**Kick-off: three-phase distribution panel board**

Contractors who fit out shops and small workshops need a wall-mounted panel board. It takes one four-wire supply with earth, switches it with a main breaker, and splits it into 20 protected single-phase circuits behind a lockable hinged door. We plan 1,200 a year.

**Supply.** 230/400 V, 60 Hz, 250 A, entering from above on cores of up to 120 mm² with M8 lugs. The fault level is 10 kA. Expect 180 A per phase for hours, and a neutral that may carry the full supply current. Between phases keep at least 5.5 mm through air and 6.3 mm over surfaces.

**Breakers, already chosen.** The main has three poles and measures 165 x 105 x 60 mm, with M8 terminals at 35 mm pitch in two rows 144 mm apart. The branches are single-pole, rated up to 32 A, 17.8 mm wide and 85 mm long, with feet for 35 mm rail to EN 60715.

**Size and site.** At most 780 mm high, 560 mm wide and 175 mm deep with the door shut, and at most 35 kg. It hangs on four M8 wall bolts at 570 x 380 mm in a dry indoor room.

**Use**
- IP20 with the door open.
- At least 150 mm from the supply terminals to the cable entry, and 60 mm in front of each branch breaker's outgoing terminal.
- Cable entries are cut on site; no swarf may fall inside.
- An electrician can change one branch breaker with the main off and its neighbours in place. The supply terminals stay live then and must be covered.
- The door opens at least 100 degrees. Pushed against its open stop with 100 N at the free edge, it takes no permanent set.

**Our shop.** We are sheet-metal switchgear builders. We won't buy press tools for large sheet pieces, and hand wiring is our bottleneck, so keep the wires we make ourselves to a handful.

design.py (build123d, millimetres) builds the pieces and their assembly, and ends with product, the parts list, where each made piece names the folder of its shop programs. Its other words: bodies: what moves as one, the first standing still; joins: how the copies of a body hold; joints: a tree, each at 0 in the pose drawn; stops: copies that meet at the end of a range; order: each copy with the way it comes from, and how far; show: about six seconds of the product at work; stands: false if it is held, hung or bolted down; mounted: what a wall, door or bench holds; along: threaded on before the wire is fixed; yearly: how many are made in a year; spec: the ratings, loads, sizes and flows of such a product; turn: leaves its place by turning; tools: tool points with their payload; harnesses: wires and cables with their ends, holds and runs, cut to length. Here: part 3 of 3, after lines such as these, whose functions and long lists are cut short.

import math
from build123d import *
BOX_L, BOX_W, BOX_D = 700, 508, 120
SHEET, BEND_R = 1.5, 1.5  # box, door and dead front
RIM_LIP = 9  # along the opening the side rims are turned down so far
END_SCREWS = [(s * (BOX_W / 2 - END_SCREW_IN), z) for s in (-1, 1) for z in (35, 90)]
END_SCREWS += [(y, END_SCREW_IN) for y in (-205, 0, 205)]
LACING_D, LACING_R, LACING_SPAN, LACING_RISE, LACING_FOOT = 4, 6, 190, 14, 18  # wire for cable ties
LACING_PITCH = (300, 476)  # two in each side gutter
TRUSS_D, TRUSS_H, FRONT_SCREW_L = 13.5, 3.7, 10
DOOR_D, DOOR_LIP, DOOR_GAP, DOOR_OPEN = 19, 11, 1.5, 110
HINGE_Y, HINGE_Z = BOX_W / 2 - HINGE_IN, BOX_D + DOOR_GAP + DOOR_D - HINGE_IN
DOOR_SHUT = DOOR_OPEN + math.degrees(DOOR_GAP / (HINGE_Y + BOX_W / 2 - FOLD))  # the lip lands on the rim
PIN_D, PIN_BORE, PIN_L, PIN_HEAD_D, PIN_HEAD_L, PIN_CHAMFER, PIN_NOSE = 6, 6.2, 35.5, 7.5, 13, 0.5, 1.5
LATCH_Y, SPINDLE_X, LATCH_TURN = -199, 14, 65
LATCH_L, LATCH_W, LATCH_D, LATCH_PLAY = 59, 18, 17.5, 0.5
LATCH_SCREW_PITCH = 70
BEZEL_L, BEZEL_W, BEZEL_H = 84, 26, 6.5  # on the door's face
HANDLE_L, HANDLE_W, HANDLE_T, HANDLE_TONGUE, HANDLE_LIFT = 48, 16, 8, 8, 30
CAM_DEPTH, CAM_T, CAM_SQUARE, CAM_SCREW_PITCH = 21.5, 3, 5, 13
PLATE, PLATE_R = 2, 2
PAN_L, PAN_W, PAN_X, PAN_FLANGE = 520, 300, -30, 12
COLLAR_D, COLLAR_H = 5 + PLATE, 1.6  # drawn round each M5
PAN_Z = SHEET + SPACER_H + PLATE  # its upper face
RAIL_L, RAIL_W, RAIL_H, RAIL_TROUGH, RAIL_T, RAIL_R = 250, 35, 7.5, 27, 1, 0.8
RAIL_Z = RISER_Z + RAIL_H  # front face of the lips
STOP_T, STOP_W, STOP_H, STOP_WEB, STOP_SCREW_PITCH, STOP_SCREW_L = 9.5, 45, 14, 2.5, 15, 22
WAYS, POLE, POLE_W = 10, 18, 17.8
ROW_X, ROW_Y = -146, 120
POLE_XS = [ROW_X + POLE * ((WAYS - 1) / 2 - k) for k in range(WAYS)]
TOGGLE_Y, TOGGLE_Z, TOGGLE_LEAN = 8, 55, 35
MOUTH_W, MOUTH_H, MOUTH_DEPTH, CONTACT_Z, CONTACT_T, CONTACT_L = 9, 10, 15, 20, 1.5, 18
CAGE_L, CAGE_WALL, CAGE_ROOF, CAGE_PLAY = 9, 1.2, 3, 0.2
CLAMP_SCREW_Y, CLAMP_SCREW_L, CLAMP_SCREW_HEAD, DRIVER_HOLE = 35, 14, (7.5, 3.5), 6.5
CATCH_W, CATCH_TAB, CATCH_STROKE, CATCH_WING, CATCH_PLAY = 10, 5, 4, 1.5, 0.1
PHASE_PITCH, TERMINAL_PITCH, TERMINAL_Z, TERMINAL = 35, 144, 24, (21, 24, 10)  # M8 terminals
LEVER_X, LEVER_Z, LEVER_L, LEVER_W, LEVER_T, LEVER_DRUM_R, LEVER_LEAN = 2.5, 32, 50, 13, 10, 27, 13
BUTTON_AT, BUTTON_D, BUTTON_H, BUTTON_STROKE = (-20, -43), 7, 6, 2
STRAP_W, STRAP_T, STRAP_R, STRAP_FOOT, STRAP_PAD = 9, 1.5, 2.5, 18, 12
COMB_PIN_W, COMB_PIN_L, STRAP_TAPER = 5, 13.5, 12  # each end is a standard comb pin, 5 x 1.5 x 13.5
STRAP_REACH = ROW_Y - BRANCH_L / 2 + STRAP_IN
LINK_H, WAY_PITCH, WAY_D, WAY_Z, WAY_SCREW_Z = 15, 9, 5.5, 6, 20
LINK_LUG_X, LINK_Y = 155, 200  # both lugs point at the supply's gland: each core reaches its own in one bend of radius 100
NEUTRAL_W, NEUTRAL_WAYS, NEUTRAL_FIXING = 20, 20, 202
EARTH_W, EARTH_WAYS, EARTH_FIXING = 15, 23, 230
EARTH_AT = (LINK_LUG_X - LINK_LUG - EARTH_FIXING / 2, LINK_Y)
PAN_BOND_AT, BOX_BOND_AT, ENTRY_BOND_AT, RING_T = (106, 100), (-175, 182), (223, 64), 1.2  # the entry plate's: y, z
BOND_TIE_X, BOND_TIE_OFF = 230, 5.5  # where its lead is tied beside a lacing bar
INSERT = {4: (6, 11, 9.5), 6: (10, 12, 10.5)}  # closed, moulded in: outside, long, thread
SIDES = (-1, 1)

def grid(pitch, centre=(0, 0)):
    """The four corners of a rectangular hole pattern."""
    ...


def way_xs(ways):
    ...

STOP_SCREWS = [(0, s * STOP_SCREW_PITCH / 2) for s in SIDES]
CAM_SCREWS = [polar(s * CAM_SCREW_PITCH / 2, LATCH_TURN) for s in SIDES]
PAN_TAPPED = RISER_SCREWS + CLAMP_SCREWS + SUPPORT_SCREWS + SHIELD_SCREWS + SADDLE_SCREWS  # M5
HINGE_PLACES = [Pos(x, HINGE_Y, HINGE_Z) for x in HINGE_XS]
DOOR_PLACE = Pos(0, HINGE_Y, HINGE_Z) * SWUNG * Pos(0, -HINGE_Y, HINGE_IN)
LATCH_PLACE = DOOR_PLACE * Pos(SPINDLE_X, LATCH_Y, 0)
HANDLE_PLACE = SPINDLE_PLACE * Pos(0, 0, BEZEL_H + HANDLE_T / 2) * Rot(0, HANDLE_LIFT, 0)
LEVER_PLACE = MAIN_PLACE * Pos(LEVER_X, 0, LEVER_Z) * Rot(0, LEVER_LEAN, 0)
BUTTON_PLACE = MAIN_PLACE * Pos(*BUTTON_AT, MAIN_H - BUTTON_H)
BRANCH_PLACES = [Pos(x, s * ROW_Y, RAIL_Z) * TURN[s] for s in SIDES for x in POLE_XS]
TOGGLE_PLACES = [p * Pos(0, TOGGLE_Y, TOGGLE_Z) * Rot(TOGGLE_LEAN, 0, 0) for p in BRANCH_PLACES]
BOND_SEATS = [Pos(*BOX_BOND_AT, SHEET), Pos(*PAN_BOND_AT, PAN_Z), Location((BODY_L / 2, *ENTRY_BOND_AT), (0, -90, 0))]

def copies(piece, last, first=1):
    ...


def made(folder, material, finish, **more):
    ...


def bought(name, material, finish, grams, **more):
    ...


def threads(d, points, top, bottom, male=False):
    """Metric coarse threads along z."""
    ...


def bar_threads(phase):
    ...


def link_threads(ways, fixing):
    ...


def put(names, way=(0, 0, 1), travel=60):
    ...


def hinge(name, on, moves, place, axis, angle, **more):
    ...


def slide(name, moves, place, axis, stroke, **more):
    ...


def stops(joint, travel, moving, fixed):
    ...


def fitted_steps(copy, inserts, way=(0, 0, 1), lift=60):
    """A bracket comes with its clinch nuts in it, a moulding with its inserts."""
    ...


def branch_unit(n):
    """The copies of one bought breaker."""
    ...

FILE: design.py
def row_steps(row):
    """Ten breakers and two end stops are slid onto a rail; the row then slides inward over the pins, which the shroud holds."""
    name, side = f"row {row}", SIDES[row - 1]
    poles = range((row - 1) * WAYS + 1, row * WAYS + 1)
    return [{"group": name, "steps": [
        {"put": [f"DIN rail-{row}"]},
        *[put(branch_unit(n), (-1, 0, 0), RAIL_L) for n in poles],
        *[put([f"End stop-{n}", *copies("End stop screw", 2 * n, 2 * n - 1)], (s, 0, 0)) for n, s in enumerate(SIDES, 2 * row - 1)]]},
        put([f"@{name}"], (0, side, 0), 100)]  # the inner cages are open until the row is in place


def bond(name, stud, way, side, out, run, after="@chassis", **more):
    """An earth lead from one side of a way in the earth bar to a ring on a stud."""
    mouth = [EARTH_AT[0] + way_xs(EARTH_WAYS)[way], LINK_Y + side * EARTH_W / 2, SHEET + WAY_Z]
    seat = BOND_SEATS[stud - 1]
    return {"name": f"{name} bond", "after": after,
            "ends": {"bar": {"on": "Earth bar-1", "by": "ferrule", "at": mouth, "out": [0, side, 0]},
                     "stud": {"on": f"Earth stud-{stud}", "by": "ring M6", "at": list(seat.position), "out": out,
                              "row": list(seat.z_axis.direction)}},
            "runs": [["bar", *run, "stud"]], "wires": [["PE", "bar.1", "stud.1", "10 mm2 green-yellow"]], **more}


UP, DOWN = (0, 0, 1), (0, 0, -1)
OUTWARD = DOOR_PLACE.z_axis.direction  # out of the open door's face
INWARD = -OUTWARD
END_PLATES = ("End plate-1", "Entry plate-1")
BRANCHES = range(1, 2 * WAYS + 1)
STEEL, MILD_STEEL, GALVANISED = "steel DC01", "mild steel S235", "galvanised steel DX51D"
HINGE_STEEL = "structural steel S355"  # the cold-forming grade S355MC
COPPER, BRASS = "copper ETP", "brass C360"
PAINT, ZINC, RED = "#c4c4b6 paint", "zinc steel", "#9c2a1e plastic"
MAIN = "moulded case circuit breaker, 3 poles, 250 A 400 V 18 kA, thermal-magnetic, with over-centre toggle"
BRANCH = "miniature circuit breaker, 1 pole, C32 A 230 V 10 kA, with rail clip and over-centre toggle"
STOP = "end bracket for 35 mm rail, 9.5 wide, with two clamping screws"
LATCH = "swing-handle cam latch with key lock, spring and detent"

# Supply: 230/400 V, 60 Hz, 250 A, four wires and earth. The installer brings the cables through the entry plate.
# L1, L2, L3: M8 supply terminals > main breaker > 20 x 5 bars > 9 x 1.5 straps > 8, 6 and 6 branch breakers > load terminals.
# N: M8 lug bolt > fully rated copper bar on insulators, 20 ways. PE: M8 lug bolt > earth bar on the box, 23 ways.
# Leads bond box, pan and entry plate to the earth bar. Serrated washers bite through the coat of end plates and dead front.
# The door, with nothing electric on it and the dead front behind it, is earthed by its hinge pins.
# The box has no vents: loads that last for hours are planned at 80% of the breakers' ratings, as usual in a panel board.
product = {
    "name": "Three-phase distribution panel board, 250 A, 20 ways",
    "yearly": 1200,
    "stands": False, "mounted": ["Box body-1"],  # in use it hangs upright on the installer's four M8 wall bolts
    "pieces": {
        "Box body": made("box_body", STEEL, PAINT),
        "Rim stiffener": made("rim_stiffener", MILD_STEEL, PAINT),
        "End plate": made("end_plate", STEEL, PAINT),
        "Entry plate": made("entry_plate", STEEL, PAINT),
        "Latch keeper": made("latch_keeper", STEEL, PAINT),
        "Lacing bar": made("lacing_bar", MILD_STEEL, PAINT),
        "Dead front": made("dead_front", STEEL, PAINT),
        "Door": made("door", STEEL, PAINT),
        "Door stiffener": made("door_stiffener", STEEL, PAINT),
        "Door doubler": made("door_doubler", HINGE_STEEL, PAINT),
        "Hinge leaf": made("hinge_leaf", HINGE_STEEL, PAINT),
        "Hinge lug": made("hinge_lug", HINGE_STEEL, PAINT),
        "Hinge pin": made("hinge_pin", "stainless steel 303", "stainless steel"),
        "Directory label": made("directory_label", "polyester film", "#e4e4f0 plastic"),
        "Rating label": made("rating_label", "polyester film", "#d0d0d8 plastic"),
        "Latch cam": made("latch_cam", MILD_STEEL, ZINC),
        "Latch strap": made("latch_strap", STEEL, ZINC),
        "Mounting pan": made("mounting_pan", GALVANISED, ZINC, threads=threads(5, PAN_TAPPED, 0, -PLATE - COLLAR_H)),
        "Rail riser": made("rail_riser", GALVANISED, ZINC),
        "Main riser": made("main_riser", GALVANISED, ZINC),
        "Bar support": made("bar_support", "BMC", RED),
        "Bar clamp": made("bar_clamp", "BMC", RED),
        "Bar pad": made("bar_pad", "silicone", "grey rubber"),
        "Phase bar L1": made("phase_bar_l1", COPPER, "copper", threads=bar_threads(0)),
        "Phase bar L2": made("phase_bar_l2", COPPER, "copper", threads=bar_threads(1)),
        "Phase bar L3": made("phase_bar_l3", COPPER, "copper", threads=bar_threads(2)),
        "Outer strap": made("outer_strap", COPPER, "copper"),
        "Centre strap": made("centre_strap", COPPER, "copper"),
        "Bar shroud": made("bar_shroud", "PC V0", "clear"),
        "Phase barrier": made("phase_barrier", "GPO-3 laminate", RED),
        "Cable saddle": made("cable_saddle", "PC V0", "clear"),
        "Supply shield": made("supply_shield", "PC V0", "clear"),
        "Neutral insulator": made("neutral_insulator", "BMC", RED),
        "Neutral bar": made("neutral_bar", COPPER, "tin", threads=link_threads(NEUTRAL_WAYS, NEUTRAL_FIXING)),
        "Earth bar": made("earth_bar", BRASS, "brass", threads=link_threads(EARTH_WAYS, EARTH_FIXING)),

        "Main breaker": bought(MAIN, "BMC", "#3a3f48 plastic", 1100),
        "Main toggle": bought(MAIN, "PA6-GF30 V0", "black plastic", 25),
        "Trip button": bought(MAIN, "PA6 V0", "#8c2a26 plastic", 1),
        "Main terminal": bought(MAIN, "copper", "silver", 30, threads=threads(8, [(0, 0)], 0, -TERMINAL[2])),
        "Branch breaker": bought(BRANCH, "PA6 V0", "#ececf4 plastic", 82),
        "Branch catch": bought(BRANCH, "PA6 V0", "#2c2e38 plastic", 2),
        "Branch terminal": bought(BRANCH, "copper", "silver", 2),
        "Branch cage": bought(BRANCH, "steel", ZINC, 5, threads=threads(
            5, [(0, 0)], MOUTH_H + CONTACT_T + CAGE_ROOF, MOUTH_H + CONTACT_T)),
        "Branch toggle": bought(BRANCH, "PA6 V0", "#2c2e38 plastic", 1),
        "Branch terminal screw": bought(BRANCH, "steel", ZINC, 3, threads=threads(5, [(0, 0)], 0, -CLAMP_SCREW_L, True)),
        "Latch housing": bought(LATCH, "zinc", "chrome", 90, threads=threads(
            4, [(s * LATCH_SCREW_PITCH / 2 - SPINDLE_X, 0) for s in SIDES], 0, BEZEL_H - 1)),
        "Latch spindle": bought(LATCH, "zinc", "chrome", 30, threads=threads(
            3, [p.rotate(Axis.Z, -90) for p in CAM_SCREWS], -CAM_DEPTH, -LATCH_D - 0.3)),
        "Latch handle": bought(LATCH, "zinc", "chrome", 35),
        "Key": bought("key for a wafer lock", "brass", "nickel", 5),
        "Key tape": bought("clear polyester adhesive tape, 48 mm", "PET", "clear", 0.3, flexible=True),

        "DIN rail": bought("slotted top hat rail EN 60715, 35 x 7.5, 250 long", "steel", ZINC, 80),
        "End stop": bought(STOP, "PA6-GF30 V0", "grey plastic", 6, threads=threads(3, STOP_SCREWS, STOP_H, 0)),
        "End stop screw": bought(STOP, "steel", ZINC, 1.5, threads=threads(3, [(0, 0)], 0, -STOP_SCREW_L, True)),
        "Pan spacer": bought("plain spacer for M6, 14 x 12", "steel", ZINC, 11),
        "Tack weld": bought("MIG filler wire ER70S-6, as laid", MILD_STEEL, PAINT, 0.4),
        **{f"Serrated washer M{d}": bought(f"serrated lock washer DIN 6798 A, {d} mm", "spring steel", ZINC, grams)
           for d, grams in ((4, 0.15), (6, 0.35))},
        "Dead front screw": bought("truss head screw M6x10, JIS B 1111", "steel", "nickel", 5,
                                   threads=threads(6, [(0, 0)], 0, -FRONT_SCREW_L, True)),
        **{piece: bought(f"closed moulding insert DIN 16903, M{d}", "brass", "brass", grams,
                         threads=threads(d, [(0, 0)], 0, -INSERT[d][2]))
           for piece, d, grams in (("Post insert", 4, 1.5), ("Insulator insert", 6, 5))},
        "Conical washer M5": bought("conical spring washer DIN 6796, 5 mm", "spring steel", ZINC, 0.7),
        "Conical washer M6": bought("conical spring washer DIN 6796, 6 mm", "spring steel", ZINC, 1.4),
        "Conical washer M8": bought("conical spring washer DIN 6796, 8 mm", "spring steel", ZINC, 3),
        "Cam screw": {"bought": "ISO7045 M3x6", "finish": "brass"},  # set with thread lock; the square takes the torque
        **{piece: {"bought": name} for piece, name in {
            "End plate nut": "CLINCH M4", "End plate screw": "ISO7045 M4x6", "Dead front nut": "CLINCH M6",
            "Rail riser nut": "CLINCH M5", "Main riser nut": "CLINCH M4",
            "Box stud": "STUD M6x25", "Earth stud": "STUD M6x15", "Hinge clip": "DIN6799 4",
            "Latch screw": "ISO7045 M4x6", "Latch stud": "STUD M4x10", "Latch nut": "ISO4032 M4",
            "Washer M5": "ISO7089 M5", "Washer M6": "ISO7089 M6", "Nut M6": "ISO4032 M6",
            "Riser screw": "ISO7045 M5x8", "Rail screw": "ISO7045 M5x8", "Insulator stud": "STUD M5x12",
            "Main screw": "ISO7045 M4x45", "Terminal bolt": "ISO4762 M8x16", "Bar clamp screw": "ISO7045 M5x55",
            "Bar support screw": "ISO7045 M5x45", "Strap screw": "ISO7045 M5x8", "Shroud screw": "ISO7045 M4x10",
            "Shield screw": "ISO7045 M5x12", "Insulator nut": "ISO4032 M5", "Neutral bar bolt": "ISO4017 M6x25",
            "Neutral terminal screw": "ISO7045 M4x12", "Earth terminal screw": "ISO7045 M4x12",
            "Lug bolt": "ISO4017 M8x16"}.items()},
    },
    "bodies": {
        "box": ["Box body-1"],
        "door": ["Door-1", "Door stiffener-1", "Door doubler-1", *copies("Hinge lug", 3),
                 *copies("Tack weld", 7, 3), "Directory label-1", "Rating label-1", *copies("Key", 2), "Key tape-1",
                 "Latch housing-1", "Latch strap-1", *copies("Latch screw", 2), *copies("Latch stud", 2), *copies("Latch nut", 2)],
        "latch": ["Latch spindle-1", "Latch cam-1", *copies("Cam screw", 2)],
        "handle": ["Latch handle-1"],
        "main toggle": ["Main toggle-1"],
        "trip button": ["Trip button-1"],
        **{f"toggle {n}": [f"Branch toggle-{n}"] for n in BRANCHES},
        **{f"catch {n}": [f"Branch catch-{n}"] for n in BRANCHES},
    },
    "joins": [
        # MIG and TIG, before coating: the door's seams, five tacks a side on the stiffener, two on the keeper, fillets on the hinges.
        *[[copy, "Box body-1", "weld"] for copy in ("Latch keeper-1", *copies("Hinge leaf", 3), *copies("Lacing bar", 4))],
        *[[copy, on, "weld"] for copy in copies("Tack weld", 2) for on in ("Box body-1", "Latch keeper-1")],
        *[[copy, on, "weld"] for copy in copies("Tack weld", 7, 3) for on in ("Door-1", "Door stiffener-1")],
        *[[copy, "Door-1", "weld"] for copy in ("Door stiffener-1", *copies("Hinge lug", 3))],
        *[[copy, "Rim stiffener-1", "weld"] for copy in copies("Hinge leaf", 3)],
        *[[copy, "Door doubler-1", "weld"] for copy in copies("Hinge lug", 3)],
        ["Rim stiffener-1", "Box body-1", "weld"],  # stitches along the wall, and at both end flanges
        ["Door doubler-1", "Door-1", "weld"],  # both edges: stitches, unbroken beside each hinge and round the ends
        ["Door stiffener-1", "Door doubler-1", "weld"],  # a stitch of 40 behind each hinge
        # Self-clinching: the sheet flows into an undercut that isn't drawn
        *[[copy, "Box body-1", "press"] for copy in (*copies("End plate nut", 14), *copies("Box stud", 6), "Earth stud-1")],
        *[[f"Dead front nut-{n}", END_PLATES[n > 2], "press"] for n in (1, 2, 3, 4)],
        *[[copy, "Door-1", "press"] for copy in copies("Latch stud", 2)],
        *[[copy, "Box body-1", "press"] for copy in copies("Insulator stud", 4)],
        ["Earth stud-2", "Mounting pan-1", "press"],
        ["Earth stud-3", "Entry plate-1", "press"],
        *[[f"Rail riser nut-{n}", f"Rail riser-{n}", "press"] for n in (1, 2, 3, 4)],
        *[[copy, "Main riser-1", "press"] for copy in copies("Main riser nut", 4)],
        *[[f"Neutral insulator-{n}", f"Insulator insert-{n}", "overmould"] for n in (1, 2)],
        *[[f"Bar clamp-{(n + 1) // 2}", f"Post insert-{n}", "overmould"] for n in (1, 2, 3, 4)],
        *[[f"Branch breaker-{n}", f"DIN rail-{1 + (n > WAYS)}", "snap"] for n in BRANCHES],
        # Self-adhesive
        *[[copy, "Door-1", "glue"] for copy in ("Directory label-1", "Rating label-1", "Key tape-1")],
        *[[copy, "Key tape-1", "glue"] for copy in copies("Key", 2)],
    ],
    "joints": [
        hinge("door", "box", "door", HINGE_PLACES[1], (1, 0, 0), DOOR_SHUT),
        # holds_by: the bought units' own detents (latch), over-centre springs (toggles) and return springs
        hinge("latch", "door", "latch", LATCH_PLACE, OUTWARD, LATCH_TURN, holds_by=["Latch spindle-1", "Latch housing-1"]),
        hinge("handle", "latch", "handle", HANDLE_PLACE, -HANDLE_PLACE.y_axis.direction, HANDLE_LIFT,
              after={"latch": LATCH_TURN}, holds_by=["Latch handle-1", "Latch spindle-1"]),
        hinge("main", "box", "main toggle", LEVER_PLACE, (0, -1, 0), 2 * LEVER_LEAN, holds_by=["Main toggle-1", "Main breaker-1"]),
        # The button unlatches the main, whose handle then springs to the middle; that link is inside the breaker
        slide("trip", "trip button", BUTTON_PLACE, DOWN, BUTTON_STROKE, holds_by=["Trip button-1", "Main breaker-1"]),
        *[hinge(f"branch {n}", "box", f"toggle {n}", place, -place.x_axis.direction, 2 * TOGGLE_LEAN,
                holds_by=[f"Branch toggle-{n}", f"Branch breaker-{n}"]) for n, place in zip(BRANCHES, TOGGLE_PLACES)],
        *[slide(f"rail catch {n}", f"catch {n}", place, place.y_axis.direction, CATCH_STROKE,
                holds_by=[f"Branch catch-{n}", f"Branch breaker-{n}"]) for n, place in zip(BRANCHES, BRANCH_PLACES)],
    ],
    "stops": [
        *[{"joint": "door", "at": 0, "between": ["Door-1", leaf]} for leaf in copies("Hinge leaf", 3)],
        {"joint": "door", "at": DOOR_SHUT, "between": ["Door-1", "Box body-1"]},
        *stops("latch", LATCH_TURN, "Latch spindle-1", "Latch housing-1"),
        {"joint": "handle", "at": 0, "between": ["Latch handle-1", "Latch spindle-1"]},
        {"joint": "handle", "at": HANDLE_LIFT, "between": ["Latch handle-1", "Latch housing-1"]},
        *stops("main", 2 * LEVER_LEAN, "Main toggle-1", "Main breaker-1"),
        *stops("trip", BUTTON_STROKE, "Trip button-1", "Main breaker-1"),
        *[stop for n in BRANCHES for stop in stops(f"branch {n}", 2 * TOGGLE_LEAN, f"Branch toggle-{n}", f"Branch breaker-{n}")],
        *[stop for n in BRANCHES for stop in stops(f"rail catch {n}", CATCH_STROKE, f"Branch catch-{n}", f"Branch breaker-{n}")],
    ],
    "harnesses": [
        bond("Box", 1, 0, -1, [1, 0, 0], [100]),
        bond("Pan", 2, -2, -1, [0, 1, 0], [88, [PAN_BOND_AT[0], PAN_W / 2, PAN_Z + 12]]),
        bond("Entry", 3, -1, 1, [0, 0, -1], [135, "tie", 150], after="@end 2", holds={
            "tie": {"tie": "Lacing bar-4", "along": [1, 0, 0],
                    "at": [BOND_TIE_X, LACING_PITCH[1] / 2 - BOND_TIE_OFF, SHEET + LACING_D / 2 + LACING_RISE]}}),
    ],
    "order": [
        {"put": ["Box body-1"]},

        *[{"put": [f"Lacing bar-{n}"], "path": [[0, -y / 4, 0], [0, 0, BOX_D]]} for n, (_, y) in enumerate(grid(LACING_PITCH), 1)],
        {"put": ["Rim stiffener-1"], "path": [[0, 0, -RIM_LIP], [0, -60, 0], [0, 0, 60]]},
        put(["Latch keeper-1", *copies("Hinge leaf", 3)]),
        put(copies("Tack weld", 2)),
        put([*copies("Box stud", 6), *copies("Insulator stud", 4), "Earth stud-1"], DOWN),
        *[{"put": [f"End plate nut-{n}"], "path": [[-s * 20, 0, 0], [0, -s * y / 4, 0], [0, 0, BOX_D]]}
          for n, (s, y) in enumerate(((s, y) for s in SIDES for y, _ in END_SCREWS), 1)],
        *[step for n in (1, 2) for step in fitted_steps(f"Neutral insulator-{n}", [f"Insulator insert-{n}"], lift=130)],
        put(copies("Washer M5", 10, 7), UP, 130),
        put(copies("Insulator nut", 4), UP, 130),
        put(["Neutral bar-1", "Earth bar-1", *copies("Pan spacer", 4)], UP, 130),
        put([*copies("Neutral terminal screw", NEUTRAL_WAYS), *copies("Earth terminal screw", EARTH_WAYS),
             *copies("Conical washer M8", 8, 7), *copies("Washer M6", 6, 5)], UP, 130),
        put([*copies("Lug bolt", 2), *copies("Neutral bar bolt", 2)], UP, 130),
        {"group": "chassis", "steps": [
            {"put": ["Mounting pan-1"]},
            put(["Earth stud-2"], DOWN),
            *[step for n in (1, 2, 3, 4) for step in fitted_steps(f"Rail riser-{n}", [f"Rail riser nut-{n}"], DOWN)],
            *fitted_steps("Main riser-1", copies("Main riser nut", 4), DOWN),
            put(copies("Bar support", 3)),
            put(copies("Washer M5", 6, 5)),
            put([*copies("Riser screw", 12), *copies("Bar support screw", 2)]),
            put(["Main breaker-1", "Main toggle-1", "Trip button-1", *copies("Main terminal", 6)]),
            put([*copies("Main screw", 4), "Phase bar L1-1", "Phase bar L2-1", "Phase bar L3-1"], UP, 90),
            put(copies("Bar pad", 6)),
            *fitted_steps("Bar clamp-1", copies("Post insert", 2)),
            *fitted_steps("Bar clamp-2", copies("Post insert", 4, 3)),
            put([*copies("Outer strap", 7), *copies("Centre strap", 3)]),
            put([*copies("Conical washer M8", 6), *copies("Conical washer M5", WAYS), *copies("Washer M5", 4)]),
            put([*copies("Terminal bolt", 6), *copies("Strap screw", WAYS), *copies("Bar clamp screw", 4)], UP, 90),
            # The straps' screws stay slack until the rows are on, and are then tightened through the shroud
            put(["Bar shroud-1"], UP, 90),
            put(["Cable saddle-1"], (1, 0, 0), 90),
            put([*copies("Phase barrier", 2), *copies("Washer M5", 14, 13)], UP, 90),
            put([*copies("Shroud screw", 4), *copies("Shield screw", 4, 3)], UP, 100),
            *row_steps(1),
            *row_steps(2),
            put(copies("Rail screw", 4), UP, 90)]},
        put(["@chassis"], UP, 140),
        put([*copies("Washer M6", 4), *copies("Conical washer M6", 4)], UP, 130),
        put(copies("Nut M6", 8), UP, 130),
        put(["Supply shield-1"], UP, 130),
        put(copies("Washer M5", 12, 11), UP, 130),
        put(copies("Shield screw", 2), UP, 130),
        {"group": "end 1", "steps": [{"put": ["End plate-1"]}, put(copies("Dead front nut", 2), DOWN, 10)]},
        {"group": "end 2", "steps": [{"put": ["Entry plate-1"]}, put(copies("Dead front nut", 4, 3), DOWN, 10),
                                     put(["Earth stud-3"], (1, 0, 0))]},
        *[step for n, s in enumerate(SIDES, 1) for step in (
            put([f"@end {n}"], (s, 0, 0)),
            put(copies("Serrated washer M4", 7 * n, 7 * n - 6), (s, 0, 0)),
            put(copies("End plate screw", 7 * n, 7 * n - 6), (s, 0, 0)))],
        *[{"put": [copy], "path": [[-60, 0, 0], [0, -20, 0], [0, 0, BOX_D]]} for copy in ("Conical washer M6-5", "Nut M6-9")],
        put(["Dead front-1"]),
        put(copies("Serrated washer M6", 4)),
        put(copies("Dead front screw", 4)),
        {"group": "door", "steps": [
            {"put": ["Door-1"]},
            put(["Door doubler-1"], INWARD),
            put(copies("Hinge lug", 3), INWARD),
            put(["Door stiffener-1"], INWARD),
            put(copies("Tack weld", 7, 3), INWARD),
            put(copies("Latch stud", 2), OUTWARD),
            put(["Latch housing-1", "Latch spindle-1", "Latch handle-1"], OUTWARD),
            put(["Latch strap-1", *copies("Latch screw", 2)], INWARD),
            put(copies("Latch nut", 2), INWARD),
            put(["Latch cam-1"], INWARD),
            put([*copies("Cam screw", 2), "Directory label-1", "Rating label-1", "Key-1"], INWARD),
            put(["Key-2"], INWARD),
            put(["Key tape-1"], INWARD)]},
        {**put(["@door"], (0, 1, 0)), "turn": {"at": [0, HINGE_Y, HINGE_Z], "axis": [1, 0, 0], "angle": DOOR_OPEN - 90}},
        {"put": copies("Hinge pin", 3), "path": [[-PIN_L - 2, 0, 0], [0, -60, 50]]},
        put(copies("Hinge clip", 3), (0, -1, 2), 12),
    ],
    "show": [
        {"move": {f"branch {n}": 2 * TOGGLE_LEAN for n in BRANCHES}, "seconds": 0.5},
        {"move": {"main": LEVER_LEAN, "trip": BUTTON_STROKE}, "seconds": 0.3},  # tripped
        {"move": {"main": 2 * LEVER_LEAN, "trip": 0}, "seconds": 0.3},  # reset
        {"move": {"main": 0}, "seconds": 0.3},
        {"move": {f"branch {n}": 0 for n in BRANCHES}, "seconds": 0.5},
        {"move": {"door": DOOR_SHUT}, "seconds": 1.4},
        {"move": {"latch": LATCH_TURN}, "seconds": 0.4},
        {"move": {"handle": HANDLE_LIFT}, "seconds": 0.4},
        {"move": {"handle": 0}, "seconds": 0.4},
        {"move": {"latch": 0}, "seconds": 0.4},
        {"move": {"door": 0}, "seconds": 1.4},
    ],
    "spec": {
        "volts": 400, "amps": 250, "hz": 60, "ka": 10, "bil_kv": 4, "watts_lost": 110, "cooling": "AN", "ip": 20,
        "grams": 28000,
        # The M8 lugs go under bolts, not on studs
        "mates": [["DIN rail-1", "DIN rail"], ["DIN rail-2", "DIN rail"],
                  ["Branch breaker-1", "DIN foot", [POLE_XS[0], -ROW_Y, RAIL_Z], [0, 0, -1]],
                  ["End stop-1", "DIN foot"], ["Earth stud-1", "stud M6"], ["Earth stud-2", "stud M6"],
                  ["Branch breaker-1", "comb terminal"], ["Terminal bolt-5", "stud M8"], ["Lug bolt-1", "stud M8"],
                  ["Lug bolt-2", "stud M8"], ["Earth stud-3", "stud M6"],
                  ["Centre strap-2", "comb", [POLE_XS[4], STRAP_REACH - COMB_PIN_L, RAIL_Z + CONTACT_Z - STRAP_T / 2], [0, 1, 0]]],
        # The breaker unhooks and lifts over the rail before it is pulled off its strap
        "swap": {"pull": [0, -1, 0], "grip": "Branch breaker-1", "release": "rail catch 1", "live": False, "tools": True},
    },
}
